**Palm-sized FPV quadcopter**

**Who and why**
- First-time pilots fly it around the home through video goggles. They hit walls, furniture and the floor.
- We sell online, so it travels by parcel and the buyer sets it up alone. A bent part or a battery forced in backwards comes home as a return.

**Volume**
- 30,000 a year.

**Size and mass**
- At most 125 mm long, 130 mm wide and 50 mm high, everything included.
- At most 90 g ready to fly.

**Flight**
- Five minutes on one 3.8 V lithium cell, at a mean draw of 27 W.
- Short bursts of thrust at twice its weight, on a full battery.
- Rotors turn at 40,000 rpm at most, for noise.
- The pilot sees ahead while the craft leans into forward flight.

**Knocks**
- Flown into a wall, it touches with its guards, never its blades.
- A landing that puts 10 N on one foot must not bring blades and craft together.
- It often lands upside down. The aerials must survive that.

**Use at home**
- Battery changed by hand without tools, with a pull of 5 to 20 N. It can't be plugged in the wrong way up.
- A broken propeller is replaced without opening the craft.
- Used from 0 to 40 °C, indoors and on calm days outdoors.

**Must work with**
- Our 5.8 GHz analogue goggles and 2.4 GHz handset, to 100 m in the open.
- Parcel carriers: the battery must pass UN 38.3.

**Who makes it**
- A maker of small consumer electronics and model aircraft, with plastics moulding and printing, machining, sheet metal, die cutting, board assembly and bonding, and suppliers of motors, cells, cameras, cables and fasteners.

## Design

**Five minutes from one small cell**

Flight time sets everything else, so I start there. Hover power rises with mass to the power 1.5, and the mass limit is looser than the battery allows. I aim for 78 g, which is 0.19 N per rotor.

Four 45 mm rotors sweep 6,360 mm², so the air leaves the discs at √(0.765 / (2 × 1.2 × 0.00636)) = 7.1 m/s and the ideal power is 5.4 W. Rotors this small return about 40% of what they get. I therefore expect 1.3 mN m at 25,500 rpm on each shaft, or 14 W in all. With copper losses, camera and radios I allow 6 A. A 600 mAh cell used to 85% then hovers for 0.51 × 60 / 6 = 5.1 minutes. At 90 g the current would be 7.4 A and the flight 4.1 minutes.

I weigh two other rotor sizes:
- **40 mm:** it needs an eighth more power, which gives 4.5 minutes. It must also turn 1.27 times as fast, so twice the weight would take about 45,600 rpm, over the limit.
- **55 mm:** it adds 10 mm to the spacing and 10 mm to the rims, and the craft becomes 138 mm wide.

So it is 45 mm. The motors stand 55 mm apart lengthwise and 66 mm across, and the extra width makes room for the canopy.

**Motors, and the current behind them**

Each propeller sits straight on a bought 0803 brushless motor of 15,000 rpm per volt. That gives 0.64 mN m per ampere: about 2 A in hover, of which the battery sees less because the speed controllers chop its voltage, and 4.7 A for 3 mN m at 39,500 rpm. The motor is rated for 5 A. Thrust goes with speed squared, so the burst is (39,500 / 25,500)² = 2.4 times the weight.

Four motors at full throttle draw 18.8 A. The cell gives 24 A, its protection opens at 23 A, and the plug carries 15 A lasting and 30 A in bursts. The firmware therefore ramps the throttle to keep within 19 A, and comes down to 15 A after two seconds. Without the ramp, a sudden full stick would trip the protection in flight.

At 14 mm radius the blade moves at 37 m/s in hover and meets the air at about 11°. I set it at 19°, which leaves 8° of incidence. The blades are PA6, 0.8 to 1.2 mm thick, because my moulder doesn't run polycarbonate that thin.

**Guards apart from motors**

The common layout hangs each motor on spokes inside its guard, in one moulding. That holds the tip gap well, but every knock on a guard then goes into a motor seat. I separate the two. A polycarbonate chassis carries the board, the battery and, on four arms, the motors, and a PC-ABS shell makes canopy, guards and bridges in one piece. The cost of this is that the tip gap now depends on how two mouldings fit. I give it 1.3 mm, and four lugs centre the shell with 0.1 mm of play.

The guards start 16.2 mm above the floor and rise to at least 22 mm. The blade tips run between about 16.7 and 18.3 mm, so a wall meets the guard first.

The shell has two latches, held by four barbs on the chassis. Each barb bears on 2.4 mm², about 70 N at 30 MPa. Four foam pads, squeezed from 1.5 to 0.9 mm, push the shell up against the barbs with about 6 N so that it doesn't rattle.

Each arm is a channel with a tall strut and a thin brace beside it. The three motor wires lie in the channel, which is open below, and small keepers hold them in. The motor is held by three M1.4 screws from below, with their heads sunk in the pad.

**A battery that a beginner can't get wrong**

A bare pouch on a lead would be lighter. But its lead could hang into a rotor, and its soft skin would take every crash. I put the cell in a welded case that slides into the belly from behind onto a plug at its front. Two keys stop an upside-down pack 7 mm short of home, while the pins are 4 mm long, so they never touch.

Catches on the case spread two springy ears of the bay by 0.8 mm. I estimate a pull of 9 to 15 N. Even 9 N holds a 17.5 g pack to about 50 g of shock. The plug floats by 0.15 mm, so the case stops on the bay's wall and not on the contacts.

The cell lies 8 mm behind the rotors' middle. The camera and the plug sit in the nose and pull the balance forward again.

**Board, camera and aerials in a narrow canopy**

The guards' inner walls squeeze the board, so it is 23.6 mm wide amidships and about 13.5 mm at its ends. It rides on four silicone grommets that keep motor vibration from the gyro. Steel sleeves set their squeeze at 0.15 mm a side.

The camera looks 14° up, which suits a forward lean of that size. The video aerial points rearward from the open tail, and its top is at 34 mm. The canopy reaches 43 mm and the two fins 44.5 mm, so an upturned craft rests on those.

The motor wires are soldered straight to the board. The small plugs usual on such motors are rated for 1 A in their catalogue. Here they would carry about 2 A in hover and 4.7 A in bursts, and could overheat under the canopy. The camera lead and the coax each lie in one fold that opens when the shell is lifted.

**Moulds and assembly**

At 30,000 a year every plastic piece gets its own mould. The chassis needs a long slide for the battery tunnel and one on each side. The shell needs slides in the nose, the tail and the sides. Its walls are drafted to leave the mould, so the air ways in its guards widen upward. Foam pads are cut from self-adhesive sheet.

The motors go on first, then the battery plug with its cover, the foam pads and the board, to which the battery leads and the motor wires are soldered from above. Two swapped wires would turn a rotor backwards, so each motor is run briefly before the shell goes on. Camera, aerial and fins are fitted to the shell, which is plugged in and snapped down. The propellers are then pressed on from above, and the buyer replaces them the same way.

**Where it stands against the brief**

- Size: met, 110 × 118 × 45 mm against 125 × 130 × 50 mm.
- Mass: met. The pieces come to about 72 g, and I plan with 78 g. The larger cell below makes that about 80 g, of the 90 g allowed.
- Five minutes at 27 W: missed at the 85% discharge I plan with, which gives 0.85 × 2.28 × 60 / 27 = 4.3 minutes. Plain hover at 6 A lasts the 5.1 minutes worked out above. The pack needs a cell of at least 700 mAh, since 27 × 5 / 60 / (0.85 × 3.8) = 0.70 Ah. That adds about 2 g and enlarges the case and the bay, so balance and mean draw have to be worked out again.
- Twice the weight in bursts: 2.4 by the working above, to be tested. It lasts two seconds before the current limit comes down.
- Rotor speed: to be tested. I expect 39,500 rpm on a full cell, but only the propeller's drag sets that, so the firmware also caps each rotor at 40,000 rpm.
- View ahead: met at a lean of about 14°.
- Guards first: met for a gentle touch. A hard bump can push a guard in by the 1.3 mm gap, so this is to be tested. If a blade touches, the guards need stiffer walls or a wider gap.
- 10 N on a foot: to be tested. I estimate that the inboard blade tip drops 0.45 mm out of 1.4 mm of clearance.
- Upside-down landing: video aerial sheltered, and the 2.4 GHz wire lies under the canopy. Both are to be tested.
- Battery pull: to be tested. Wrong way up: met.
- Propeller change: met, from above with the shell on. The pull that it takes, about 20 N on a hub that has relaxed and more on a new one, is to be tested.
- 0 to 40 °C: to be tested. Moving air cools the board in flight, but burst current in still air could take its chips to an estimated 180 °C, against their limit of 125 °C. The firmware cuts a stalled rotor. It must also throttle back when the board gets hot, which it doesn't do yet.
- Calm days outdoors: to be flown on the first samples.
- Goggles and handset: the bands match. The 100 m is to be tested.
- UN 38.3: to be tested.
- Parcel and setting up: open. The craft leaves us assembled, but its box and a charger for the pack aren't in the model yet. The box must keep loads off the fins and guards, and needs a drop test.

One more weak spot: with its wires soldered to the board, changing a motor takes a soldering iron. I will measure the heat of these joints on the first samples.

The model that follows still has the 600 mAh cell. I won't release the craft until it has been replaced.

design.py (build123d, millimetres) builds the pieces and their assembly, and ends with product, the parts list, where each made piece names the folder of its shop programs. Its other words: bodies: what moves as one, the first standing still; joins: how the copies of a body hold; joints: a tree, each at 0 in the pose drawn; holds_by: the pair that keeps a setting, or hand, or load; followers: pushed along until they touch; cables: drawn only; order: each copy with the way it comes from, and how far; show: about six seconds of the product at work; comes_out: pulls right out; limbs: a latch, tab or flap that bends as part of its piece; yearly: how many are made in a year; spec: the ratings, loads, sizes and flows of such a product; drives: what moves each axis; tools: tool points with their payload; balances: it walks, flies, swims or balances. Part 1 of 2:

FILE: design.py
"""Palm-sized FPV whoop quadcopter: one-piece guard shell, chassis with battery bay, four direct-drive rotors."""

import math
from functools import cache

from build123d import *

# The nose points to -x, the left side to -y, and the feet stand on z = 0.

# ---- rotor axes
MOTOR_X, MOTOR_Y = 27.5, 33
CORNERS = {"front left": (-1, -1), "rear right": (1, 1), "front right": (-1, 1), "rear left": (1, -1)}  # the first two turn clockwise
BLADE_ANGLE = {"front left": 268, "rear right": 98, "front right": 92, "rear left": 262}
DRAFT = 1.2

# ---- shell: guards (one quarter; the others are its mirror images)
WALL = 1.7
DUCT_R, DUCT_Z = 23.8, 19  # inner radius, just above the blades
DUCT_ARC = (147, 267)  # the round part, toward the canopy
DUCT_CORNERS = [(37.5, 8.4), (53.6, 29.7), (42.5, 54.7), (14.8, 56.7)]
DUCT_BOWS = [1.1, 1.3, 1.3]
DUCT_FILLET = 3.5
GUARD_SECTION = [(1.2, 13), (1.6, 19.3), (1.6, 20.5), (0.9, 24.6)]  # thickness, height
GUARD_TOP = [(8, 29), (18, 26.6), (26, 25.1), (40, 23.7), (58, 22.6), (76, 22.2)]  # distance from the middle, height
GUARD_LOW, SKIRT_LOW, SKIRT_RAMP = 16.2, 13.8, 2
SKIRT = [(21, 50), (38, 45), (50, 51.5), (50, 62), (21, 62)]
NOTCH = [(8.4, 15.7), (10.2, 20.9), (18, 20.7), (20.6, 15.7)]
BRIDGE_LOW, BRIDGE_END, BRIDGE_BEVEL, BRIDGE_WALL = 17.2, 45.6, 3.4, 1.7
BRIDGE_GAP = [(5.4, 17), (5.4, 18), (2.9, 23.2)]
BRIDGE_RECESS, RECESS_DEPTH = 37, 0.5
BRIDGE_HALF, BRIDGE_BLEND, BRIDGE_PAD = 5.3, 4, (1.5, 0.3)  # at its end, where it blends into the guards; half the width of the pad under its recess, and its height
CROSSBAR = [(42.8, 0), (42.7, 6.4), (37.8, 8), (50.2, 24.5), (51, 23.5), (49.3, 12), (46.2, 7.7), (45.9, 0)]
CROSSBAR_SLOT = [(47, 17.4), (46.6, 12.2), (43.9, 9.1), (42.7, 11.7)]
CROSSBAR_Z = (17.9, 19.7)
TAIL_BAR = (35.2, 37.2, 22.4)  # from x, to x, top

# ---- shell: canopy. x, then (y, z) of crown, crown edge and shoulder, then the flank's y at FOOT_Z
FOOT_Z = 24
CANOPY_FRONT = [(-37.6, (1.8, 36.7), (3, 36.2), (4.4, 34.4), 8.2), (-28.6, (1.8, 38.3), (3.4, 37.8), (5.4, 36), 9.7),
                (-12.4, (2, 41.2), (4.4, 40.6), (5.9, 39.4), 14.4), (-8.7, (2, 43), (4.8, 42.1), (6.2, 40.3), 15.2)]
CANOPY_BACK = [CANOPY_FRONT[-1], (-1.5, (2, 42.4), (4.9, 41.7), (6.4, 40.4), 15.5), (5.5, (2, 40.9), (4.9, 40.3), (6.3, 39.2), 14.8),
               (12.5, (2, 38.7), (4.7, 38.2), (6, 37.2), 13.5), (19.5, (1.9, 36.3), (4.4, 35.8), (5.7, 34.9), 11.9),
               (26.5, (1.8, 33.8), (4.2, 33.3), (5.4, 32.5), 10.5), (33.6, (1.7, 31.2), (4, 30.7), (5.1, 30), 9.6)]
SADDLE = [(-13, (9, 31.2), (10.6, 29), (12.2, 26.3)), (-7.3, (10.4, 32.1), (14.3, 29.7), (17.2, 26.1)),
          (7.3, (10.2, 31.9), (14.3, 29.5), (17.2, 26.1)), (12.5, (8.4, 30.6), (10, 28.6), (11.6, 26.3))]
BROW = [(-28.2, 41), (-30.4, 31.2), (-34.6, 25.8), (-36.4, 23.6), (-36.4, 12)]
TAIL_CUT = [(25.5, 36.5), (27.5, 31.4), (33, 24), (40, 23.7)]
NOSE = [(-34, 7.1), (-44.9, 4.1), (-45.6, 3.4)]
NOSE_SLOPE = [(-34, 25.1), (-46, 17.6)]
NOSE_FLANGE = [(-39.2, 7), (-44, 4.6)]
DIMPLE_X, DIMPLE_SIZE, DIMPLE_FLOOR = -18.5, (5.2, 9.4), 38.9
VENT = [(-4.2, 3), (12, 2.9), (10.5, 4), (-2.4, 4.3)]
VENT_RECESS = [(-7.2, 2.4), (14.5, 2.3), (12.5, 4.4), (-4, 4.7)]
WINDOWS = [[(-17.9, 30.3), (-8.4, 31.2), (-7.7, 29.6), (-9.6, 26.9), (-17, 26.9)], [(8.5, 27.3), (11, 28.3), (8.3, 29.6)]]
LENS_AT, LENS_TILT, LENS_D = (-29.9, 0, 31.5), 14, 10.6  # middle of the barrel's face
LENS_POCKET = [(5.7, 25.4), (5.7, 31.5), (4.5, 35.5), (2.6, 37)]
POCKET_DEPTH = 1.6
TAB_HALF, TAB_Y = 5, 13.2  # the shell's two latches; their inner face is upright
TAB_LOW, TAB_CORNER = 11.8, 1.2  # its cut corners find the gap between the cheeks
TAB_FACE = [(13.7, TAB_LOW), (14.5, TAB_LOW), (14.65, 24.6), (17, 25.7), (17, 26.2)]
WEB_X = (6.3, 8)  # beside each latch
BARB, BARB_X, BARB_Z = 1, 2.4, (14, 15.7)  # the chassis hooks into a notch at each edge of a latch: 2.4 mm2 and about 70 N each
WIRE_CLIP, WIRE_SLOT = (-11.6, -10.4, 36), 1.2  # from x, to x, foot: the camera's lead is pressed into it
HOLDER_BOSS, HOLDER_Z = (-32.2, 3.4), 19.7
PILOT_D, BOSS_D = 1.2, 3.4  # for 1.4 mm thread-forming screws

# ---- fins, in x and z
FIN = [(7.6, 36.5), (10.2, 39.8), (33.9, 44.5), (35.4, 44), (34.5, 40.4), (14.4, 29.4), (8.6, 32)]
FIN_TIP_Y, FIN_LEAN, FIN_SPLAY = 6.9, 0.44, 0.07  # inner face at the tip; y per z and per x
FIN_CREASE, FIN_THICK, FIN_EDGE = ((11.5, 35.3), (34.2, 40.6)), 2.2, 1.3
FIN_BOSS = [(4.8, 33.6), (4.8, 35.2), (6.2, 36.8), (9.8, 37.4), (11.8, 35.4), (11.8, 33), (10.2, 31.5), (6.4, 31.9)]
FIN_PANEL, FIN_PANEL_DEPTH = [(13.4, 37.6), (32.6, 41.6), (33.4, 40.9), (32, 40), (15.5, 33.4)], 0.25  # in the inner face
PEG_AT, PEG_STEP, PEG_WALL, PEG_END, PEG_PLAY = (8.4, 34.3), 0.2, 1.4, 5.7, 0.03  # the boss runs on into the canopy and seats there

# ---- chassis
BAY_WALL, BAY_TAPER = 1.3, 0.6  # the bay opens toward the rear by this many degrees
BAY_FRONT, BAY_STOP, BAY_FLOOR_END, BAY_END = -38.6, -28.7, 31.2, 36.3
BAY_HALF, BAY_LOW, BAY_TOP = 10.6, 2.2, 15  # at BAY_STOP
BAY_KNEE, BAY_FLOOR = 4.3, 1.75
BAY_NOSE = [(BAY_FRONT, 5.6), (-36.1, 10.7)]
BAY_REAR = [(BAY_FLOOR_END, 3.5), (32.4, 5.2), (BAY_END, 8), (BAY_END, 11.2), (35, 12.8), (BAY_FLOOR_END, 12.8)]  # the ears, in x and z
CATCH_X, CATCH_Z = (29.7, 32.4), (8, 11.1)
EAR_ROOT, EAR_Z, EAR_SLIT = 22, (6.6, 12.4), 1  # two slits let each rear cheek spring over the pack's catch
ROOF_RIBS_X, ROOF_RIB_TOP, DECK, DECK_HALF = (-11, 0, 11, 21), 17.8, 0.5, 7
RAIL_X, RAIL_Y, RAIL_TOP = (19.5, 31), (8.1, 9.2), GUARD_LOW - 0.2  # they take the shell in a knock
SHELL_PAD, SHELL_PAD_AT = (4.4, 2.4, 1.5), (24.2, 8.2, 15.3)  # four pads, squeezed to 0.9, hold the shell up against its barbs with about 6 N, 30 times its weight
LUG_TOP, LUG_PLAY = 17.6, 0.1  # four lugs centre the shell
KEY_L, KEY_Y, KEY_TOP = 7, (6.2, 7.4), 7.6  # two keys at the bay's end stop a pack that is upside down 3 mm short of the pins
ARM_ANGLE, ARM_HALF, ARM_Z, ARM_SPAN = 54.4, 1.7, (2.2, 5.7), (10, 38.5)
GROOVE_HALF, GROOVE_TOP = 0.7, 4.65
KEEPERS, KEEPER = ((19, -1), (26, 1)), (1.5, 0.9, 0.6)  # along the arm, and on which wall; length, reach and thickness
GROOVE = [(36.6, -GROOVE_HALF), (36.6, 3.2), (35, 3.2), (33, GROOVE_HALF), (13, GROOVE_HALF), (12.3, -3.5), (14.6, -3.5), (16.6, -GROOVE_HALF)]  # along the arm, and across it
STRUT_T = 1.35
STRUT = [(9, 4.4), (17.4, 4.4), (17.8, 10.4), (26, 7.2), (26.1, 4.4), (42.5, 4.4), (42.5, 6.4), (41, 7.5), (37, 8.8), (23.5, 13.7), (17.6, 16.1), (9, 16.1)]  # along the arm, z
KEEL = (28, 31, 41)  # along the arm: where the strut starts to deepen, is as deep as the pad, and ends in it
BRACE_ENDS, BRACE_W, BRACE_H = ((19, 10.2), (29.2, 28.4)), 1.5, 2.8
BRACE_TOPS = (16, 5.9)
PAD = [(32.1, 30.3), (32.1, 36.4), (32.6, 37.1), (32.6, 38.3), (31.3, 39.5), (29.8, 39.8), (26.8, 38), (22.8, 36), (21, 34.2),
       (19.7, 30.8), (21, 29.9), (22.8, 30.9), (26.4, 28.3), (28.3, 27.3), (30.6, 28.2)]
PAD_Z = (3.1, 6)
PAD_RIMS, PAD_RIM_Z = [[(24, 34.6), (22.9, 35.9), (21.4, 34.3), (21.4, 31.4), (23.4, 31.2)], [(30.2, 31.2), (28.2, 28.9), (28.3, 27.5), (30.5, 28.4), (31.9, 30.4), (31.9, 31.2)],
                       [(30, 34.8), (31.9, 34.8), (31.9, 37), (29, 38.8), (26.8, 37.8), (27.2, 36.4)]], 2.6  # a low guard outside each screw's head
FOOT = [(32.5, 37.1), (32.5, 38.2), (31.2, 39.4), (29.8, 39.7), (28.2, 38.7), (28.9, 37.8), (31.5, 36.3)]
MOTOR_PCD, MOTOR_SCREW_ANGLES = 6.6, (60, 180, 300)  # the usual three M1.4 seat of small outrunners
PAD_BORE, RETAINER_ROOM, SCREW_SEAT_D, SCREW_SEAT_Z, MOTOR_HOLE_D, CLEARANCE_D = 3.4, 3.9, 2.3, 4, 1.5, 1.6
CHEEK_X, CHEEK_Y, CHEEK_TOP, CHEEK_BEVEL = (5, 6.55), 15.8, 19.2, 0.7
WIRE_GATE = (0.6, 3.9, 11.9)  # the motor wires slip through a slit, and lie behind a bar, clear of the latch: half the slit, half their room, the bar's inner face
PARTING_Z = 4.7  # the chassis is widest here
ARROW = [(0, 0), (2.6, 3), (3.9, 3), (4.4, 2.2), (3.1, 0.8)]
ARROWS_X = (-31, 4.7, 24.8)
LABELS = [(-25.1, -10.8, 1.2), (-9.6, -4, 1.7)]  # from x, to x, corner
BELLY_GROOVES = [[(-30.6, 4.4), (-27.8, 7.2), (-15, 7.2), (-15.8, 6.2), (-21.6, 6.2), (-22.4, 5.3), (-27, 5.3), (-27.8, 4.4)],
                 [(-13.4, 6.2), (-12.5, 7.2), (-8.3, 7.2), (-5.8, 4.4), (-7.6, 4.4), (-10.2, 6.2)],
                 [(13, 6.5), (26.4, 6.5), (28.4, 4.3), (19.8, 4.3), (19.1, 5.3), (14.1, 5.3)]]
BELLY_RECESS = 0.6
BELLY_LINES, BELLY_LINE = [[(-32.9, 8.6), (-35.3, 5.3), (-35.3, 0)], [(10.2, 9), (3.5, 2.7), (3.5, 0)], [(-23.2, 3.8), (-12.2, 3.8), (-10.3, 2.2), (-10.3, 0)]], (0.4, 0.2)  # width, depth
WAIST = [(-4.6, 8.2), (4, 8.2), (6, 11.5), (-6.6, 11.5)]  # a wider bevel between the arms

# ---- flight controller
BOARD_Z, BOARD_T = 20, 1.2
BOARD = [(-24.5, 6.8), (-20, 7.7), (-16, 9.3), (-11.8, 11.8), (11.8, 11.8), (16, 9.3), (20, 7.7), (24.5, 6.8), (33, 6.6)]
BOARD_HOLES, BOARD_HOLE_D = [(-17.5, 5.8), (-17.5, -5.8), (28.8, 4), (28.8, -4)], 3
GROMMET_D, GROMMET_LIP, GROMMET_SQUEEZE = 4.2, 0.65, 0.15
SLEEVE_D, SLEEVE_FLANGE = 2, (4, 0.2)
POST_D, POST_TOP = 3.8, BOARD_Z - GROMMET_LIP + GROMMET_SQUEEZE
SLEEVE_L = BOARD_T + 2 * (BOARD_Z - POST_TOP)
WIRE_HOLE_X, WIRE_HOLE_Y = 4.4, 8.4  # the middle one of the three holes that each motor's wires are soldered into
WIRE_HOLE_PITCH, WIRE_HOLE_D = 1.25, 0.5
# the camera's plug is JST SH, three poles
CAMERA_SOCKET_X, CAMERA_PITCH, CAMERA_PINS_Y = 10.5, 1, 1.25  # the middle of its lands; its pins stand so far off that
CAMERA_SOCKET, CAMERA_SOCKET_SHIFT, CAMERA_WELL, CAMERA_WELL_Y = (5, 2.9, 4.25), 0.45, (4, 1.8), 0.75
CAMERA_PLUG, CAMERA_PLUG_TOP = (5, 2.8, 5), 6.3
SUPPLY_HOLES, SUPPLY_HOLE_D = [(-22.2, 1.7), (-22.2, -1.7)], 1.3
UFL_X, AERIAL_X, BAROMETER_X = 26, 31.3, -17.6
LAMP_AT = (31.5, 2.25)  # the status lamp shines out of the open tail, far from the barometer, which light upsets
FOAM, FOAM_R = (4.4, 5, 3), 1

# ---- battery plug, antenna and camera
COVER_SCREW, COVER_Z, COVER_T = (-34.6, 5.6), 13.5, 1.2  # the plug's cover
PLUG, PLUG_Z, PLUG_FLOAT = (6, 6.2, 3.4), 6.9, 0.15  # A30 housing; it floats in its seat
PLUG_FLANGE = (1.35, 2.35, 8.4)
PIN_D, PIN_PITCH, PIN_L = 1, 2.6, 4
TAIL_R, TAIL_TOP, CUP_D, CUP_L = 0.8, 4.6, 1.8, 2.5  # behind the housing the contacts bend up; the plug's end in sleeved solder cups
ANTENNA_AT, ANTENNA_RISE, ANTENNA_D, ANTENNA_L = (28.4, 0, 29.3), 10, 3.6, 14.5
STEM_D, STEM_L, COLLAR_D = 2.6, 5.2, 3.4
CLIP_X, CLIP_HALF, CLIP_THROAT = (24.4, 26.6), 2.7, 2  # the antenna's clip
CAMERA_BODY, CAMERA_L = 9.4, 9.5
HOLDER_T, HOLDER_BACK, HOLDER_CHEEK, HOLDER_SET = 1.8, 1.4, 1.2, 0.3
CRADLE_PLAY, CRADLE_CHEEK, CRADLE_TOP = 0.03, 4, 1.5  # at each cheek, the cheeks' height, and the back's top over the lens axis
CAMERA_PAD, CAMERA_PAD_DEEP, CAMERA_PAD_ROOM = (5, 4.4, 2), 6.7, 1.35  # it presses the camera onto the cradle's floor with about 3 N, 150 times its weight
BEZEL_R, GLASS_R, BEZEL_DEPTH, LENS_STEP = 3.8, 2.2, 1.5, 0.45

# ---- screws: length, the head's diameter and height, and the point's length
SCREW_D, MOTOR_SCREW, TAPPING_SCREW = 1.4, (3.5, 2, 0.5, 0.15), (6, 2.7, 1.16, 1.12)

# ---- battery pack
PACK_PLAY, PACK_WALL, PACK_END = 0.2, 1.05, 38.4
PACK_FRONT = BAY_STOP  # the bay's wall stops it, not the plug
PACK_HALF, PACK_FLOOR, PACK_RIM, PACK_ROOF = 8.95, 5.15, 12.35, 12.5  # at its front
PACK_TAIL = [(35.7, 9.9), (PACK_END, 5.7)]
CATCH, CATCH_BACK = 0.8, 51  # how far it spreads an ear, and the angle of its back: 9 to 15 N draw the pack
GRIP_X, GRIP_LOW = (34.5, 36.3), 1.7
ROOM_END, BULKHEAD_X = 36.3, (-20.7, -19.5)
PACK_FILLET = 0.6  # half a wall, in the case's inside corners; the bevels along its foot keep the wall even there
REBATE_PLAY, STEP_WALL, LAND = 0.4, 1, (4, 0.3)  # round each key, the wall over it
STEP_TOP = KEY_TOP + REBATE_PLAY + STEP_WALL
CELL, CELL_PAD, CELL_PAD_ROOM = (53, 15, 6.9), (5, 12, 2), 1.35  # a pad at each end takes up the cell's tolerance, and 0.45 is left above it for swelling
CELL_X = BULKHEAD_X[1] + CELL_PAD_ROOM + CELL[0] / 2
CELL_TAB, CELL_TAB_Y = (6.5, 3, 0.15), 4.8
PROTECTION, PROTECTION_Z = (6.5, 14.6, 1.6), STEP_TOP + LAND[1]  # it lies flat over the socket, whose tails pass through it
PROTECTION_X, PROTECTION_TOP = BULKHEAD_X[0] - 0.1 - PROTECTION[0] / 2, PROTECTION_Z + PROTECTION[2]
DIRECTOR, WELD_DEEP = (0.5, 0.34), 0.2  # the lid's ridge for ultrasonic welding, and the step in the case's rim that it melts into

# ---- motor and propeller
BELL_D, BELL_WALL, BELL_Z, CAP_TOP, SPOKES = 10.4, 0.4, (1.9, 7.3), 8.7, 9  # heights over the pad
BASE_T, TUBE_D, BUSH_D, BUSH_L, TUBE_TOP = 1.6, 2.8, 2, 1.6, 7
STATOR_D, STATOR_Z, TEETH, POLES, AIR_GAP = 8, (3, 6), 9, 12, 0.15
LEADS_ANGLE = 240  # where the leads leave the rear right motor
RETAINER_D, RETAINER_Z = 3, (-0.4, -0.05)
SHAFT_D, SHAFT_Z, SHAFT_PRESS, HUB_BORE = 1, (-1.3, 12.7), 0.09, 1.25
HUB_D, HUB_H, HUB_DOME, BLADES, PROP_D = 4.6, 4.6, 1, 3, 45  # of nylon, since the shop moulds no polycarbonate under 1 mm
# radius, leading edge (ahead, above the hub's foot), trailing edge, thickness
BLADE = [(1.5, (1.1, 3.8), (-1.1, 2.1), 1.2), (3.4, (1.8, 4), (-1.7, 1.6), 1.2), (6, (3.2, 4.2), (-3.5, 0.9), 1), (10, (4.1, 4.2), (-4.4, 0.8), 0.9),
         (14, (4.1, 4), (-4.3, 1.1), 0.85), (18.5, (3.6, 3.6), (-3.5, 1.7), 0.85), (22.8, (2.7, 3.3), (-2.5, 2.2), 0.8)]
AEROFOIL = [(0.03, 0.62), (0.12, 0.88), (0.33, 1), (0.66, 0.9), (0.88, 0.66)]  # share of the chord, and of the thickness
BLADE_EDGE, CAMBER = 0.25, 0.05


# ======== shapes that several pieces use

def tan(degrees):
    return math.tan(math.radians(degrees))


def whole(half):
    """An outline that is symmetric about its first axis, from the half on the positive side."""
    return [*half, *((a, -b) for a, b in reversed(half) if b)]


def upright(half):
    """An outline that is symmetric about its second axis."""
    return [*half, *((-a, b) for a, b in reversed(half) if a)]


def grown(points, by):
    """A polygon with its sides moved outward."""
    ring = [complex(*p) for p in points]
    hand = math.copysign(1, sum((a.conjugate() * b).imag for a, b in zip(ring, ring[1:] + ring[:1])))
    out = []
    for a, b, c in zip(ring[-1:] + ring[:-1], ring, ring[1:] + ring[:1]):
        m, n = (-1j * hand * d / abs(d) for d in (b - a, c - b))
        p = b + by * (m + n) / (1 + (m.conjugate() * n).real)
        out.append((p.real, p.imag))
    return out


def plan(points, z0, z1):
    """A prism along z over an outline in x and y."""
    return Solid.extrude(Face(Wire.make_polygon([(x, y, z0) for x, y in points])), (0, 0, z1 - z0))


def side(points, y0, y1):
    """A prism along y over an outline in x and z."""
    return Solid.extrude(Face(Wire.make_polygon([(x, y0, z) for x, z in points])), (0, y1 - y0, 0))


def across(points, x0, x1):
    """A prism along x over an outline in y and z."""
    return Solid.extrude(Face(Wire.make_polygon([(x0, y, z) for y, z in points])), (x1 - x0, 0, 0))


def rect(x0, x1, y0, y1):
    return [(x0, y0), (x1, y0), (x1, y1), (x0, y1)]


def block(x0, x1, y0, y1, z0, z1):
    return plan(rect(x0, x1, y0, y1), z0, z1)


def stack(*levels):
    """A solid through outlines in x and y, each at its height."""
    return Solid.make_loft([Wire.make_polygon([(x, y, z) for x, y in points]) for points, z in levels], ruled=True)


def drafted(points, z0, z1, degrees=DRAFT):
    """A prism that narrows from z0 toward z1."""
    return stack((points, z0), (grown(points, -abs(z1 - z0) * tan(degrees)), z1))


def lengthwise(sections, ruled=True):
    """A solid through outlines in y and z, each at its x."""
    return Solid.make_loft([Wire.make_polygon([(x, y, z) for y, z in points]) for x, points in sections], ruled=ruled)


def post(x, y, d, z0, z1, degrees=DRAFT):
    """A round post or hole, d across at z0, that narrows toward z1."""
    place, h = Plane((x, y, z0), z_dir=(0, 0, z1 - z0)), abs(z1 - z0)
    return Solid.make_cone(d / 2, d / 2 - h * tan(degrees), h, place) if degrees else Solid.make_cylinder(d / 2, h, place)


def pilot(x, y, z0, z1):
    """The core hole for a thread-forming screw, with a lead-in at z0."""
    return post(x, y, PILOT_D, z0, z1, 0.6).fuse(post(x, y, PILOT_D + 0.4, z0, z0 + math.copysign(0.3, z1 - z0), 45))


def line(points, wide, z0, z1):
    """A groove along points in x and y."""
    p = [complex(*point) for point in points]
    ways = [(b - a) / abs(b - a) * wide / 2 for a, b in zip(p, p[1:])]
    bars = [plan([(q.real, q.imag) for q in (a - w / 2 - 1j * w, b + w / 2 - 1j * w, b + w / 2 + 1j * w, a - w / 2 + 1j * w)], z0, z1) for a, b, w in zip(p, p[1:], ways)]
    return bars[0].fuse(*bars[1:])


def ridges(solid):
    """The edges at which a solid's faces meet in an outside corner."""
    def proud(edge):
        a, b = (face.normal_at(edge @ 0.5) for face in solid.faces() if edge in face.edges())
        return a.get_angle(b) > 5 and not solid.is_inside(edge @ 0.5 + (a - b).normalized() * 0.02)

    return solid.edges().filter_by(proud)


def both(*shapes):
    """The shapes, and their mirror images on the other side."""
    return [*shapes, *(s.mirror(Plane.XZ) for s in shapes)]


def four(*shapes):
    """The shapes in all four corners."""
    return both(*shapes, *(s.mirror(Plane.YZ) for s in shapes))


LENS = Plane(LENS_AT, x_dir=(0, 1, 0), z_dir=(math.cos(math.radians(LENS_TILT)), 0, -math.sin(math.radians(LENS_TILT))))  # z runs into the camera


def by_lens(up, deep):
    """The x and z of a point so far above the lens axis, and so far behind the barrel's face."""
    return tuple(LENS.from_local_coords((0, up, deep)))[::2]


# ======== shell

@cache
def duct_edges():
    """The inside of one guard: an arc round the rotor, a nearly straight side at each end of it, and three bowed sides, with rounded corners."""
    start, middle, end = (Vector(MOTOR_X, MOTOR_Y) + Vector(DUCT_R, 0).rotate(Axis.Z, a) for a in (DUCT_ARC[0], sum(DUCT_ARC) / 2, DUCT_ARC[1]))
    with BuildSketch() as duct:
        with BuildLine():
            arc = ThreePointArc(start, middle, end)
            TangentArc(start, DUCT_CORNERS[-1], tangent=-(arc % 0))
            root = PolarLine(end, DUCT_CORNERS[0][0] - end.X, direction=arc % 1)
            corners = [root @ 1, *DUCT_CORNERS[1:]]
            for a, b, bow in zip(corners, corners[1:], DUCT_BOWS):
                SagittaArc(a, b, -bow)
        make_face()
        fillet([v for v in duct.vertices() if min((Vector(v) - Vector(c)).length for c in corners) < 0.01], DUCT_FILLET)
    return duct.wire().order_edges()


def duct_solid(levels):
    """A solid through the duct's outline, moved outward by so much at each height."""
    wires = []
    for by, z in levels:
        edges = []
        for edge in duct_edges():
            points = []
            for t in (0, 0.5, 1):
                out = (edge % t).cross(Vector(0, 0, 1))
                out *= math.copysign(1, out.dot(edge @ t - Vector(MOTOR_X, MOTOR_Y)))
                points.append(edge @ t + out * by + Vector(0, 0, z))
            edges.append(Edge.make_line(points[0], points[2]) if edge.geom_type == GeomType.LINE else Edge.make_three_point_arc(*points))
        wires.append(Wire(edges))
    return Solid.make_loft(wires, ruled=True)


@cache
def ducts(by=0):
    """The four drafted air ways, widened by a wall's thickness."""
    return four(duct_solid([(by + (z - DUCT_Z) * tan(1), z) for z in (8, 34)]))


@cache
def sky(drop=0):
    """All above the guards' top, which rises toward the canopy."""
    dome = [(r, z - drop) for r, z in GUARD_TOP]
    with BuildPart() as part:
        with BuildSketch(Plane.XZ):
            with BuildLine():
                Spline(*dome)
                Polyline(dome[-1], (dome[-1][0], 50), (dome[0][0], 50), dome[0])
            make_face()
        revolve()
    return part.solid()


@cache
def canopy(wall=0):
    """The canopy with the saddle over its latches; with a wall, the room in it."""
    def section(x, *half):
        y, z = half[-1]
        return x, grown(upright([*half, (y + (z - 10) * tan(DRAFT), 10)]), -wall)

    bodies = [lengthwise([section(x, *top, (foot, FOOT_Z)) for x, *top, foot in rows], ruled) for rows, ruled in ((CANOPY_FRONT, True), (CANOPY_BACK, False))]
    return bodies[0].fuse(bodies[1], lengthwise([section(*row) for row in SADDLE]))


def ahead(wall=0):
    """All before the canopy's face."""
    return side(grown([*BROW, (-60, BROW[-1][1]), (-60, BROW[0][1])], wall), -12, 12)


def behind(by=0):
    """All behind the canopy's open tail."""
    return side(grown([*TAIL_CUT, (TAIL_CUT[-1][0], TAIL_CUT[0][1])], by), -12, 12)


def over_nose(drop=0):
    return side([*((x, z - drop) for x, z in NOSE_SLOPE), (-50, NOSE_SLOPE[1][1] - drop), (-50, 30), (NOSE_SLOPE[0][0], 30)], -9, 9)


def lens_pocket(wall=0):
    """The pocket in the face, down to the slanted wall that the lens looks through."""
    deep = Solid.make_box(30, 30, 40, LENS.offset(POCKET_DEPTH + wall).shift_origin(LENS.from_local_coords((-15, -15, POCKET_DEPTH + wall))))
    if wall:
        return block(-70, -20, -12, 12, LENS_POCKET[0][1] - wall, 45).cut(deep)
    return lengthwise([(x, grown(upright(LENS_POCKET), (LENS_AT[0] + POCKET_DEPTH - x) * tan(DRAFT))) for x in (-70, -20)]).cut(deep)


def lens_hole():
    x, _, z = LENS.from_local_coords((0, 0, POCKET_DEPTH + WALL / 2))
    return Solid.make_cylinder(LENS_D / 2 + 0.2, 8, Plane((x - 4, 0, z), z_dir=(1, 0, 0)))


def antenna_keyhole():
    """What the tail's slide forms in the clip: the stem's seat, and a throat below it that the soft stem is squeezed through."""
    x, z, half = CLIP_X[0] - 0.5, ANTENNA_AT[2], CLIP_THROAT / 2
    throat = across(upright([(half + 0.6, z - 3), (half, z - 1.6), (half, z)]), x, x + 60)
    return Solid.make_cylinder(STEM_D / 2 + 0.03, 60, Plane((x, 0, z), z_dir=(1, 0, 0))).fuse(throat)


def dimple(wall=0):
    with BuildPart() as part:
        for z, less in ((DIMPLE_FLOOR - wall, 2.2), (DIMPLE_FLOOR + 2.2, -1)):
            with BuildSketch(Plane((DIMPLE_X, 0, z))):
                RectangleRounded(DIMPLE_SIZE[0] - less + 2 * wall, DIMPLE_SIZE[1] - less + 2 * wall, (DIMPLE_SIZE[0] - less) * 0.4 + wall)
        loft()
    return part.solid()


def bridge(wall=0):
    """Both side bridges before the ducts are cut; with a wall, the hollow under them."""
    half = [(BRIDGE_END, 10), (BRIDGE_END, 20.4), (BRIDGE_END - 3 * BRIDGE_BEVEL, 32)]
    return across(grown(upright(half), -wall), -18 + 3 * wall, 18 - 3 * wall)


def blended_bridge():
    """The same from outside, with its ends rounded into the guards."""
    with BuildPart() as part:
        for x, y, z in ((BRIDGE_HALF, BRIDGE_END, 10), (BRIDGE_HALF, BRIDGE_END, 20.4), (BRIDGE_HALF / 2, BRIDGE_END - 3 * BRIDGE_BEVEL, 32)):
            with BuildSketch(Plane.XY.offset(z)) as outline:
                Polygon(*whole([(18, y + 2.6), (x + 2.2, y + 2.6), (x, y), (-x, y), (-x - 2.2, y + 2.6), (-18, y + 2.6)]), align=None)
                fillet(outline.vertices().filter_by_position(Axis.X, -x - 0.1, x + 0.1), BRIDGE_BLEND)
        loft(ruled=True)
    return part.solid()


def under(lift=0):
    """All below the shell's rim: guards, skirts, bridges, and the notches over the braces."""
    skirt = stack((grown(SKIRT, -lift), SKIRT_LOW + lift), (grown(SKIRT, SKIRT_RAMP * 1.2 - lift), GUARD_LOW + 0.6 + lift))
    floor = block(-70, 70, -75, 75, 0, GUARD_LOW + lift).cut(*four(skirt))
    arch = across(upright([(55, 12), (55, GUARD_LOW - 0.1 + lift), (BRIDGE_END, BRIDGE_LOW + lift), (16.5, BRIDGE_LOW + lift)]), -15, 15)
    arch = arch.cut(block(-20, 20, -16, 16, 10, 20))
    return floor.fuse(*arch.solids(), *four(side(grown(NOTCH, lift), 7, 20)))


def room(wall, rim=0):
    """The hollow under canopy, nose and bridges; rim keeps it below the edges of the tail and of the bridges' gaps."""
    hood = canopy(wall).cut(ahead(wall), dimple(wall))
    tail = drafted(rect(30, TAIL_BAR[0], -9.5, 9.5), 10, 27).fuse(block(34, TAIL_BAR[0] + 0.5, -9.5, 9.5, 10, GUARD_SECTION[1][1] - 0.2))
    nose = drafted(grown(whole([(-31, 7.9), *NOSE[1:]]), -wall * 0.8), 12, 25).cut(over_nose(wall * 1.3))
    spans = bridge(wall).cut(sky(BRIDGE_WALL * wall / WALL))
    gaps = both(drafted(grown(upright(BRIDGE_GAP), rim + 0.1), 21, 29).cut(*([sky(rim + RECESS_DEPTH)] if rim else [])))
    hollow = hood.fuse(tail, nose, spans, *gaps).cut(lens_pocket(wall), *ducts(wall))
    return hollow.cut(behind(rim / 4)) if rim else hollow


def peg(y0, y1, by=0):
    """The fin's eight-sided root between two values of y; it narrows by 1 degree into the canopy."""
    return Solid.make_loft([Wire.make_polygon([(x, y, z) for x, z in grown(FIN_BOSS, by - PEG_STEP + (y - fin_face(*PEG_AT)) * tan(1))]) for y in (y0, y1)], ruled=True)


def side_openings():
    """What the upper slide on the right side forms: two windows, and the socket for the fin's root."""
    return [*(side(points, 5.5, 22) for points in WINDOWS), peg(PEG_END, 22, PEG_PLAY)]


def latch_notches():
    """What the lower slide on the right side forms."""
    return [side(rect(k * BARB_X, k * (TAB_HALF + 0.5), *BARB_Z), TAB_Y - 0.5, TAB_Y + 3) for k in (1, -1)]


@cache
def make_shell():
    with BuildPart() as shell:
        # guards and bridges under their domed top
        add(four(duct_solid(GUARD_SECTION)) + [blended_bridge(), block(32, TAIL_BAR[0] + 0.1, -9.2, 9.2, 15, 26)])
        add(sky(), mode=Mode.SUBTRACT)
        add(both(plan(upright([(3.6, BRIDGE_GAP[2][1] - 1), (2.1, 27.5), (2.1, BRIDGE_RECESS - 0.8), (1.3, BRIDGE_RECESS)]), 20, 29) & sky(RECESS_DEPTH)), mode=Mode.SUBTRACT)
        # canopy, nose tab and its recessed face
        add(canopy().cut(ahead(), behind()))
        add(drafted(whole(NOSE), 15, 26, 3).cut(over_nose()))
        add(plan(whole(NOSE_FLANGE), 15, GUARD_LOW + 1.2))
        add(plan(grown(whole([(-36.6, 6), (-45.2, 3.6)]), -0.8), 17, 26) & over_nose(RECESS_DEPTH), mode=Mode.SUBTRACT)
        # rear crossbar and the bar under the tail
        add(plan(whole(CROSSBAR), *CROSSBAR_Z).cut(*both(plan(CROSSBAR_SLOT, 15, 25))))
        add(drafted(rect(TAIL_BAR[0] - 0.5, TAIL_BAR[1], -8, 8), GUARD_SECTION[1][1] - 0.2, TAIL_BAR[2]))
        add(block(TAIL_BAR[0] - 1, TAIL_BAR[0] + 0.5, -7, 7, TAIL_BAR[2], 30), mode=Mode.SUBTRACT)
        # air ways, rim and hollow
        add(ducts(), mode=Mode.SUBTRACT)
        add(under(), mode=Mode.SUBTRACT)
        add(dimple(), mode=Mode.SUBTRACT)
        add(both(plan(VENT_RECESS, 36, 45).cut(canopy(RECESS_DEPTH - 0.15))), mode=Mode.SUBTRACT)
        add(room(WALL), mode=Mode.SUBTRACT)
        add(both(plan(VENT, 35, 45)), mode=Mode.SUBTRACT)
        half, high = BRIDGE_PAD
        add(both((block(-half, half, BRIDGE_GAP[2][1] + 0.6, BRIDGE_RECESS - 0.4, 20, 29) & sky(BRIDGE_WALL + high)).cut(sky(BRIDGE_WALL - high))))
        # latches
        latch = across([*TAB_FACE, (15.5, 27.6), (TAB_Y - 0.2, 29.4), (TAB_Y, TAB_LOW + 0.9)], -8, 8)
        corner = TAB_HALF - 0.12
        add(both(latch & side(upright([(corner - TAB_CORNER, TAB_LOW), (corner, TAB_LOW + TAB_CORNER), (TAB_HALF + 0.25, 30)]), 10, 20)))
        # a web beside each latch, from the saddle to the guard
        web = drafted(rect(*WEB_X, TAB_Y - 0.6, BRIDGE_GAP[2][1] - 3), 30, CHEEK_TOP + 0.3) & canopy(WALL / 2).fuse(bridge(WALL / 2).cut(sky(WALL / 2)))
        add(four(web.cut(*ducts(WALL / 2))))
        # pads round the fins' sockets, and bosses for the camera holder
        around = peg(PEG_END, fin_face(*PEG_AT), PEG_WALL).bounding_box()
        pad = drafted(rect(around.min.X, around.max.X, PEG_END - 1.4, 12.4), 41, around.min.Z + 0.1)
        add(both(pad & canopy(WALL / 2)))
        add(both(post(*HOLDER_BOSS, BOSS_D, LENS_POCKET[0][1] - 0.6, HOLDER_Z)))
        add(both(pilot(*HOLDER_BOSS, HOLDER_Z, HOLDER_Z + TAPPING_SCREW[0] - HOLDER_T + 0.5)), mode=Mode.SUBTRACT)
        # three ribs over the camera, square to its pad, and a slotted rib for its lead
        seat = [by_lens(CAMERA_BODY / 2 + CAMERA_PAD_ROOM, CAMERA_PAD_DEEP + k * (CAMERA_PAD[1] / 2 + 0.2)) for k in (-1, 1)]
        add([drafted(rect(seat[0][0], seat[1][0], y - 0.53, y + 0.53), 38.2, 35) & side([*seat, (seat[1][0], 39), (seat[0][0], 39)], -4, 4) for y in (-2, 0, 2)])
        x0, x1, foot = WIRE_CLIP
        add(drafted(rect(x0, x1, -2, 2), 41, foot).cut(across(upright([(WIRE_SLOT / 2 + 0.3, foot), (WIRE_SLOT / 2 + 0.04, foot + 0.5), (WIRE_SLOT / 2, foot + 3)]), x0 - 1, x1 + 1)))
        # clip for the antenna's stem
        add(drafted(rect(*CLIP_X, -CLIP_HALF, CLIP_HALF), 34, ANTENNA_AT[2] - 2.6) & canopy(WALL / 2))
        # openings that slides form
        add([lens_pocket(), lens_hole(), antenna_keyhole(), *both(*side_openings(), *latch_notches())], mode=Mode.SUBTRACT)
    return shell.part


# ======== fins

def fin_face(x, z):
    """The y of the right fin's inner face."""
    return FIN_TIP_Y + FIN_LEAN * (FIN[2][1] - z) + FIN_SPLAY * (x - FIN[3][0])


def inboard_of_fin(by=0):
    """All between the middle of the craft and the right fin's inner face."""
    return Solid.extrude(Face(Wire.make_polygon([(x, fin_face(x, z) + by, z) for x, z in rect(-5, 45, 20, 52)])), (0, -25, 0))


@cache
def make_fin_right():
    (x0, z0), (x1, z1) = FIN_CREASE
    ridge = lambda x: z0 + (z1 - z0) * (x - x0) / (x1 - x0)
    roof = lambda x: [(fin_face(x, ridge(x) + dz) + t, ridge(x) + dz) for dz, t in ((-8, FIN_EDGE - 0.1), (0, FIN_THICK), (5, FIN_EDGE), (5, -1), (-8, -1))]
    with BuildPart() as fin:
        add(lengthwise([(x, roof(x)) for x in (3, 37)]))
        add(side(FIN, 0, 20), mode=Mode.INTERSECT)
        # the eight-sided boss at its root
        levels = [(FIN_BOSS, 0, 0), (FIN_BOSS, 1, 1.9), (grown(FIN_BOSS, -1.2), 0.4, 1.9 + 1.2)]
        middle = fin_face(*PEG_AT)
        add(Solid.make_loft([Wire.make_polygon([(x, (fin_face(x, z) - 0.5 if not t else middle + lean * (fin_face(x, z) - middle) + t + 0.3), z) for x, z in points])
                             for points, lean, t in levels], ruled=True))
        add(inboard_of_fin(), mode=Mode.SUBTRACT)
        add(side(FIN_PANEL, 0, 20) & inboard_of_fin(FIN_PANEL_DEPTH), mode=Mode.SUBTRACT)
        # the boss runs on as a hollow root, which bears about twice what bends the blade
        add(peg(PEG_END, middle + 3) & inboard_of_fin(0.5))
        chamfer(fin.edges().group_by(Axis.Y)[0], 0.3)
        core = [Wire.make_polygon([(x, y, z) for x, z in grown(FIN_BOSS, -PEG_STEP - PEG_WALL - less)]) for y, less in ((PEG_END, 0), (middle + 1, 0.1))]
        add(Solid.make_loft(core, ruled=True), mode=Mode.SUBTRACT)
    return fin.part


@cache
def make_fin_left():
    with BuildPart() as fin:
        add(make_fin_right().mirror(Plane.XZ))
    return fin.part


# ======== chassis

def flare(x):
    """How far the bay has opened at x."""
    return (x - BAY_STOP) * tan(BAY_TAPER)


def bay(x0, x1, wall=0):
    """The belly housing; with a wall, the battery's tunnel."""
    up = BAY_FLOOR - BAY_WALL if wall else 0
    section = upright([(BAY_HALF - 1.5, BAY_LOW + up), (BAY_HALF, BAY_KNEE + up), (BAY_HALF - 0.15, BAY_TOP - 1.4), (BAY_HALF - 1.3, BAY_TOP)])
    return lengthwise([(x, grown(section, flare(x) - wall)) for x in (x0, x1)])


def tunnel(end):
    """The battery's room, with the two keys left standing at its front."""
    keys = lengthwise([(x, rect(KEY_Y[0] + less, KEY_Y[1] - less, BAY_LOW, KEY_TOP - less)) for x, less in ((BAY_STOP - 1, 0), (BAY_STOP + KEY_L, 0.08))])
    return bay(BAY_STOP, end, BAY_WALL).cut(*both(keys))


def on_arm(along, out):
    """A point on the rear right arm: along it from the middle of the craft, and to its rear side."""
    c, s = math.cos(math.radians(ARM_ANGLE)), math.sin(math.radians(ARM_ANGLE))
    return along * c + out * s, along * s - out * c


def arm_web(points, out0, out1):
    """A plate that stands along the arm."""
    start, end = Vector(on_arm(0, out0)), Vector(on_arm(0, out1))
    return Solid.extrude(Face(Wire.make_polygon([(*on_arm(s, out0), z) for s, z in points])), end - start)


def brace(drop0, drop1, half, wider=0):
    """A sloping bar along the brace, between two depths under its top edge; it may widen downward."""
    a, b = (Vector(x, y, z) for (x, y), z in zip(BRACE_ENDS, BRACE_TOPS))
    out = (b - a).cross(Vector(0, 0, 1)).normalized() * half
    return Solid.extrude(Face(Wire.make_polygon([a + out * k - Vector(0, 0, d) for k, d in ((1, drop0), (-1, drop0), (-1 - wider / half, drop1), (1 + wider / half, drop1))])), b - a)


def motor_screws():
    return [(MOTOR_X + MOTOR_PCD / 2 * math.cos(math.radians(a)), MOTOR_Y + MOTOR_PCD / 2 * math.sin(math.radians(a))) for a in MOTOR_SCREW_ANGLES]


def catch_window():
    """What the slide on the right side forms: the window for the battery's catch."""
    return side(rect(*CATCH_X, *CATCH_Z), 9, 60)


def ear_slits():
    """Two ribs on the tunnel's slide part the right ear from the wall."""
    half = EAR_SLIT / 2
    return [lengthwise([(x, rect(8.5, BAY_HALF + 1.3, z - half - grow, z + half + grow)) for x, grow in ((EAR_ROOT, 0), (EAR_ROOT + 40, 0.5))]) for z in (EAR_Z[0] - half, EAR_Z[1] + half)]


def keeper_pins():
    """Each keeper's top is formed by a pin through the arm, which leaves a window."""
    (long, reach, thick), top, lean = KEEPER, ARM_Z[1] + 0.3, 3
    low = ARM_Z[0] + thick
    outlines = [[on_arm(a, n * k) for a, n in rect(s, s + long, GROOVE_HALF - reach, GROOVE_HALF)] for s, k in KEEPERS]
    return [drafted(grown(outline, 0.03 + (top - low) * tan(lean)), top, low, lean) for outline in outlines]

def arm():
    """The rear right arm: wire channel, slotted strut, brace, cheek, motor pad and foot."""
    strut_in = ARM_HALF + 0.05
    with BuildPart() as part:
        for outline in ([on_arm(s, n) for s, n in rect(*ARM_SPAN, -ARM_HALF, ARM_HALF)], [on_arm(18, ARM_HALF - 0.3), (12.6, 11.4), (17.5, 10), (17.5, 8.5), (8, 8.5)]):
            add(stack((grown(outline, -0.08), ARM_Z[0]), (outline, PARTING_Z), (grown(outline, -0.03), ARM_Z[1])))
        taper = drafted([on_arm(s, n) for s, n in rect(5, 45, -strut_in - STRUT_T, -strut_in)], STRUT[0][1], STRUT[-1][1] + 0.1, 0.7)
        add(arm_web(STRUT, 0, -5) & taper)
        add([arm_web(rect(s0, s1, STRUT[0][1], ARM_Z[1]), -ARM_HALF + 0.2, -strut_in - 0.3) for s0, s1 in ((STRUT[0][0], STRUT[1][0]), (STRUT[4][0], ARM_SPAN[1]))])
        # where the groove opens, the strut deepens to a keel and runs on into the pad
        keel = arm_web([(KEEL[0], STRUT[0][1] + 0.1), (KEEL[1], PAD_Z[0]), (KEEL[2], PAD_Z[0]), (KEEL[2], STRUT[0][1] + 0.1)], -ARM_HALF + 0.3, -strut_in - STRUT_T + 0.03)
        add(keel)
        add(brace(0, BRACE_H, BRACE_W / 2))
        add(plan(PAD, *PAD_Z))
        add([drafted(rim, PAD_Z[0], PAD_RIM_Z, 20) for rim in PAD_RIMS])
        add(drafted(FOOT, PAD_Z[0], 0, 4))
        # the wires' groove, open to the motor at one end and to the bay's side at the other, with two keepers to tuck them behind
        add(plan([on_arm(*p) for p in GROOVE], 0, GROOVE_TOP), mode=Mode.SUBTRACT)
        long, reach, thick = KEEPER
        add([plan([on_arm(a, n * k) for a, n in rect(s, s + long, GROOVE_HALF - reach, GROOVE_HALF + 0.3)], ARM_Z[0], ARM_Z[0] + thick) for s, k in KEEPERS])
        add(keeper_pins(), mode=Mode.SUBTRACT)
        # motor seat: three M1.4 on a 6.6 mm circle
        add([post(MOTOR_X, MOTOR_Y, d, low, 7, 0) for d, low in ((PAD_BORE, 2), (RETAINER_ROOM, PAD_Z[1] - 0.9))], mode=Mode.SUBTRACT)
        add([post(x, y, d, 0, top, 0) for x, y in motor_screws() for d, top in ((MOTOR_HOLE_D, 7), (SCREW_SEAT_D, SCREW_SEAT_Z))], mode=Mode.SUBTRACT)
        # cheek beside the shell's latch, and the barb that hooks into it
        tower = plan([(CHEEK_X[0], 11.4), (CHEEK_X[0] + 0.1, CHEEK_Y), (on_arm(17.6, -strut_in - 0.7)[0], CHEEK_Y)], 4, STRUT[-1][1])
        add(tower & across([(10, STRUT[0][1] + 0.5), (12.6, STRUT[0][1] + 0.5), (CHEEK_Y + 0.1, 14.5), (CHEEK_Y + 0.1, 20), (10, 20)], 0, 10))
        inner = CHEEK_X[0] + 0.1
        bevel = side([(inner - 0.2, CHEEK_TOP - CHEEK_BEVEL - 0.3), (inner + CHEEK_BEVEL + 0.2, CHEEK_TOP + 0.1), (inner - 0.2, CHEEK_TOP + 0.1)], 10, 20)
        add(drafted(rect(inner, CHEEK_X[1], 12.4, CHEEK_Y - 0.1), STRUT[-1][1] - 0.3, CHEEK_TOP, 2).cut(bevel))
        (slit, room_x, bar_y), tip, low, top = WIRE_GATE, TAB_Y + BARB, BARB_Z[0], BARB_Z[1] - 0.1
        add(across([(tip, low), (tip, low + 0.5), (TAB_Y, top), (bar_y, top), (bar_y, low)], BARB_X + 0.15, CHEEK_X[0] + 0.5))
        add(plan([(slit, bar_y), (room_x, bar_y), (room_x, 9.7), (CHEEK_X[0] + 0.5, 9.7), (CHEEK_X[0] + 0.5, TAB_Y - 0.15), (slit, TAB_Y - 0.15)], low, top))
    return part.part


@cache
def make_chassis():
    nose = whole([(0, 20), (BAY_NOSE[1][0] + 4.55, 20), BAY_NOSE[0]][::-1])
    with BuildPart() as chassis:
        # belly housing: faceted nose, and two ears that reach past its floor
        add(bay(BAY_FRONT - 1, BAY_END))
        front = stack((grown(nose, -2.4), 1.6), (nose, BAY_KNEE + 0.3), (grown(nose, -0.2), 16))
        add(block(-45, -20, -15, 15, 1.7, 15.8).cut(front), mode=Mode.SUBTRACT)
        add(side([(BAY_FLOOR_END, 0), *BAY_REAR, (BAY_FLOOR_END, 18), (40, 18), (40, 0)], -15, 15), mode=Mode.SUBTRACT)
        add(four(arm()))
        # pilasters under the braces, and rails under the shell's rim
        for sx in (-1, 1):
            x = sx * (BRACE_ENDS[0][0] + 0.3)
            y = BAY_HALF + flare(x)
            add(both(stack((rect(x - 2.2, x + 2.2, 8.5, y + 0.05), BAY_KNEE + 0.5), (rect(x - 1.6, x + 1.6, 8.5, y + 0.25), BAY_TOP), (rect(x - 1.5, x + 1.5, 8.5, y - 0.7), RAIL_TOP))))
            add(both(drafted(rect(sx * RAIL_X[0], sx * (RAIL_X[1] if sx > 0 else -BAY_STOP), *RAIL_Y), BAY_TOP - 0.8, RAIL_TOP)))
        # a lug inside each guard's root centres the shell, and so keeps its latches hooked
        y = MOTOR_Y - DUCT_R - WALL + (DUCT_Z - GUARD_LOW) * tan(1) - LUG_PLAY
        lug = [(5.2, BAY_TOP - 0.5), (RAIL_Y[0] + 0.3, BAY_TOP - 0.5), (RAIL_Y[0] + 0.3, RAIL_TOP), (y, RAIL_TOP), (y - 0.02, LUG_TOP - 0.6), (y - 0.6, LUG_TOP), (5.3, LUG_TOP)]
        add(four(across(lug, MOTOR_X - 0.6, MOTOR_X + 0.6)))
        # posts for the board
        add([post(x, y, POST_D, BAY_TOP - 0.5, POST_TOP) for x, y in BOARD_HOLES])
        pilots = [pilot(x, y, POST_TOP, BAY_TOP + flare(x) - 0.25) for x, y in BOARD_HOLES]
        add(pilots, mode=Mode.SUBTRACT)
        # a deck, and ribs across and along the roof, tie the arms together
        deck = side([(x, z + flare(x)) for x, z in rect(BAY_STOP + PIN_L + 1.5, BAY_FLOOR_END - 0.1, BAY_TOP - 0.5, BAY_TOP + DECK)], -DECK_HALF, DECK_HALF)
        add(deck.cut(*pilots))
        add([drafted(rect(x - 0.55, x + 0.55, -RAIL_Y[1], RAIL_Y[1]), BAY_TOP - 0.6, ROOF_RIB_TOP if abs(x) < RAIL_X[0] else RAIL_TOP) for x in ROOF_RIBS_X])
        add(both(drafted(rect(BOARD_HOLES[0][0], ROOF_RIBS_X[-1] + 0.3, BOARD_HOLES[0][1] - 0.55, BOARD_HOLES[0][1] + 0.55), BAY_TOP - 0.6, ROOF_RIB_TOP - 0.1).cut(*pilots)))
        # a level seat for each of the shell's pads
        (x, y, z), (long, wide, _) = SHELL_PAD_AT, SHELL_PAD
        seat = rect(x - long / 2 - 0.2, x + long / 2 + 0.2, y - wide / 2 - 0.4, y + wide / 2)
        add(four(plan(seat, BAY_TOP - 0.8, z)))
        add(four(plan(rect(*(p[0] for p in seat[:2]), seat[0][1], BAY_HALF + 1), z, GUARD_LOW + 1)), mode=Mode.SUBTRACT)
        # battery tunnel, with the ears and windows for its catches
        add([tunnel(BAY_END + 1), *both(catch_window(), *ear_slits())], mode=Mode.SUBTRACT)
        # the plug's room in the nose, its seat and the cover's bosses
        wall_x = BAY_STOP - BAY_WALL
        add(block(-45, wall_x, -15, 15, COVER_Z, 16), mode=Mode.SUBTRACT)
        inside = whole([(BAY_FRONT + BAY_WALL, 5.2), (-35.3, 9), (wall_x, 9)])
        floor = BAY_LOW + BAY_FLOOR
        add(stack((grown(inside, -0.8), floor), (grown(inside, -0.15), floor + 1.2), (inside, COVER_Z + 0.1)), mode=Mode.SUBTRACT)
        x, y = COVER_SCREW
        add(both(post(x, y, BOSS_D + 0.2, floor - 0.3, COVER_Z), drafted([(x, y - 0.75), (x, y + 0.75), (x - 1.9, y + 1.8), (x - 2.7, y + 0.45)], floor - 0.3, COVER_Z - 0.3, 0.7)))
        add(both(pilot(x, y, COVER_Z, floor + 0.3)), mode=Mode.SUBTRACT)
        seat, half = PLUG_Z - PLUG[2] / 2 - PLUG_FLOAT, PLUG[1] / 2 + PLUG_FLOAT
        back = BAY_STOP - PLUG_FLOAT - PLUG[0]
        add(both(block(back, wall_x + 0.1, half - 1.3, half + 0.3, floor - 0.2, seat)))  # ledges under the whole housing
        add(both(drafted(rect(back, BAY_STOP - PLUG_FLANGE[1] - 2 * PLUG_FLOAT, half, half + 1.7), floor - 0.2, seat + PLUG[2])))
        add(stack((rect(wall_x - 0.5, BAY_STOP, -half, half), seat), (rect(wall_x - 0.5, BAY_STOP, -half - 0.2, half + 0.2), 16)), mode=Mode.SUBTRACT)
        add(stack((rect(BAY_STOP - 0.5, BAY_STOP + PIN_L + 0.3, -2.1, 2.1), BAY_TOP - BAY_WALL - 0.5), (rect(BAY_STOP - 0.5, BAY_STOP + PIN_L + 0.4, -2.2, 2.2), 16)), mode=Mode.SUBTRACT)  # lets its pins down
        # arrows, label fields, panel lines, grooves and the waist's bevel in the belly
        skin = lambda depth: side([(x, z - flare(x)) for x, z in rect(-40, 40, 1, BAY_LOW + depth)], -10, 10)
        marks = [whole([(x + a, b) for a, b in ARROW]) for x in ARROWS_X]
        marks += [whole([(x0, 2.9 - c), (x0 + c, 2.9), (x1 - c, 2.9), (x1, 2.9 - c)]) for x0, x1, c in LABELS]
        add([plan(mark, 0, 5) & skin(BELLY_RECESS) for mark in marks], mode=Mode.SUBTRACT)
        add([line(whole(points), BELLY_LINE[0], 0, 5) & skin(BELLY_LINE[1]) for points in BELLY_LINES], mode=Mode.SUBTRACT)
        add(both(*(plan(groove, 0, 5) & skin(BELLY_RECESS) for groove in BELLY_GROOVES)), mode=Mode.SUBTRACT)
        bevel = across([(WAIST[0][1], 1), (WAIST[0][1], BAY_LOW - flare(0)), (WAIST[2][1], BAY_KNEE), (WAIST[2][1], 1)], -8, 8)
        add(both(plan(WAIST, 0, 5) & bevel), mode=Mode.SUBTRACT)
    return chassis.part


@cache
def make_plug_cover():
    # shuts the nose of the bay, and holds the battery plug down
    wall_x, plug_top = BAY_STOP - BAY_WALL, PLUG_Z + PLUG[2] / 2
    back, lane = BAY_STOP - PLUG_FLOAT - PLUG[0], (PIN_PITCH + CUP_D) / 2 + 0.1
    with BuildPart() as cover:
        with BuildSketch(Plane.XY.offset(COVER_Z)):
            Polygon(*whole([(BAY_FRONT + 0.2, 5.5), (-36.1, 10.1), (wall_x - 0.1, 10.1)])[::-1], align=None)
            with Locations(*[(COVER_SCREW[0], k * COVER_SCREW[1]) for k in (1, -1)]):
                Circle(CLEARANCE_D / 2, mode=Mode.SUBTRACT)
            with Locations((wall_x, 0)):
                RectangleRounded(2 * (wall_x - back + TAIL_R + CUP_D / 2 + 0.2), 2 * lane, 1, mode=Mode.SUBTRACT)  # open, so that it goes on over the supply leads
        extrude(amount=COVER_T)
        add(both(drafted(rect(back + 0.1, wall_x - 0.2, lane, lane + 1.3), COVER_Z, plug_top + PLUG_FLOAT)))  # over the whole housing, so that it can't tip
    return cover.part


@cache
def make_camera_holder():
    # a cradle that comes up under the camera: its floor sets the tilt, its cheeks the heading, and its back shuts the camera in behind the lens wall
    at, floor, back, half = by_lens, -CAMERA_BODY / 2, CAMERA_L, CAMERA_BODY / 2 + CRADLE_PLAY
    riser, foot = at(floor, POCKET_DEPTH + WALL + 0.6), HOLDER_Z - HOLDER_T
    profile = [(HOLDER_BOSS[0] - 2.4, foot), (riser[0] + HOLDER_T - 0.2, foot), at(floor - HOLDER_T, POCKET_DEPTH + WALL + HOLDER_T + 1), at(floor - HOLDER_T, back + HOLDER_BACK),
               at(CRADLE_TOP, back + HOLDER_BACK), at(CRADLE_TOP, back), at(floor, back), riser, (riser[0] - 0.2, HOLDER_Z), (HOLDER_BOSS[0] - 2.4, HOLDER_Z)]
    top = floor + CRADLE_CHEEK
    cheek = side([at(floor - 0.3, POCKET_DEPTH + WALL + 1), at(floor - 0.3, back + 0.3), at(top, back + 0.3), at(top, POCKET_DEPTH + WALL + 2)], 0, 10)
    cheek &= drafted(rect(-40, -10, half - 0.01, half + HOLDER_CHEEK), at(floor - 0.3, back + 0.3)[1], LENS_AT[2], 0.6)
    lead_in = Location(LENS) * plan([(half - 0.1, top - 0.8), (half + 0.4, top + 0.1), (half - 0.1, top + 0.1)], 0, back)
    with BuildPart() as holder:
        add(side(profile, -half - HOLDER_CHEEK, half + HOLDER_CHEEK))
        add(both(cheek.cut(lead_in)))
        # slots let it be pushed up tight behind the camera
        with BuildSketch(Plane.XY.offset(foot)):
            with Locations(*[(HOLDER_BOSS[0], k * HOLDER_BOSS[1]) for k in (1, -1)]):
                SlotCenterToCenter(2 * HOLDER_SET, CLEARANCE_D)
        extrude(amount=HOLDER_T, mode=Mode.SUBTRACT)
    return holder.part


# ======== battery pack

def pack(top):
    """The pack's outside, below or above its seam: it tapers as the bay does."""
    low, high = BAY_LOW + BAY_FLOOR + PACK_PLAY, BAY_TOP - BAY_WALL - PACK_PLAY

    def section(x):
        half, f = PACK_HALF + flare(x), flare(x)
        if top:
            return x, upright([(half, PACK_RIM), (half - 0.02, PACK_RIM + 0.3 + f), (half - 0.6, high + f)])
        return x, upright([(half - 0.9, low - f), (half - 0.15, low + 1.2 - f), (half, PACK_RIM)])

    outline = whole([(PACK_FRONT, 12), (PACK_TAIL[0][0] - 1.35, 12), PACK_TAIL[1]])
    ends = stack((outline, PACK_RIM), (grown(outline, -0.1), 16)) if top else stack((grown(outline, -0.2), 2), (outline, PACK_RIM))
    return lengthwise([section(x) for x in (BAY_STOP - 1, PACK_END + 1)]) & ends


def pack_room():
    return whole([(PACK_FRONT + PACK_WALL, PACK_HALF - PACK_WALL), (ROOM_END - 1, PACK_HALF - PACK_WALL + 0.5), (ROOM_END, 6.4)])


def socket_slot(more=0):
    """Open to the rim of the case's front wall, with 3.5 degrees of draft."""
    half = PLUG[1] / 2 + 0.1 + (PACK_RIM - PACK_FLOOR) * tan(3.5) + more
    return drafted(rect(BAY_STOP - 0.8, BAY_STOP + BAY_WALL + 1, -half, half), PACK_RIM, PACK_FLOOR - more, 3.5)


def key_rebate(wall=0):
    """The room for the bay's right key, in the case's lower front corner; with a wall, the step that this makes inside, which runs into the bulkhead."""
    outline = rect(PACK_FRONT - 3, PACK_FRONT + KEY_L + 0.3 + wall, KEY_Y[0] - REBATE_PLAY - wall, PACK_HALF + 3)
    with BuildPart() as rebate:
        add(drafted(outline, BAY_LOW, KEY_TOP + REBATE_PLAY + wall))
        foot, top = (rebate.faces().sort_by(Axis.Z)[n] for n in (0, -1))
        fillet(top.edges().sort_by(Axis.Y)[0] if wall else rebate.edges() - foot.edges(), PACK_FILLET + wall)
    return rebate.solid()


def pack_hollow():
    """The room in the case, less a step over each key and the bulkhead that takes the cell in a crash; its corners are round, but for the seat of the socket's shoulders."""
    room, seat = drafted(pack_room(), PACK_RIM, PACK_FLOOR), PLUG_FLANGE[2] / 2 + PLUG_FLOAT
    with BuildPart() as hollow:
        add(room)
        add(both(key_rebate(STEP_WALL)), mode=Mode.SUBTRACT)
        add(drafted(rect(*BULKHEAD_X, -PACK_HALF, PACK_HALF), PACK_FLOOR - 0.1, PROTECTION_TOP - 0.1, 0.7), mode=Mode.SUBTRACT)
        fillet(ridges(hollow.solid()) - hollow.faces().sort_by(Axis.Z)[-1].edges(), PACK_FILLET)
        add(room & block(PACK_FRONT, PACK_FRONT + PLUG_FLANGE[1] + PLUG_FLOAT, -seat, seat, BAY_LOW, PACK_RIM))
    return hollow.solid()
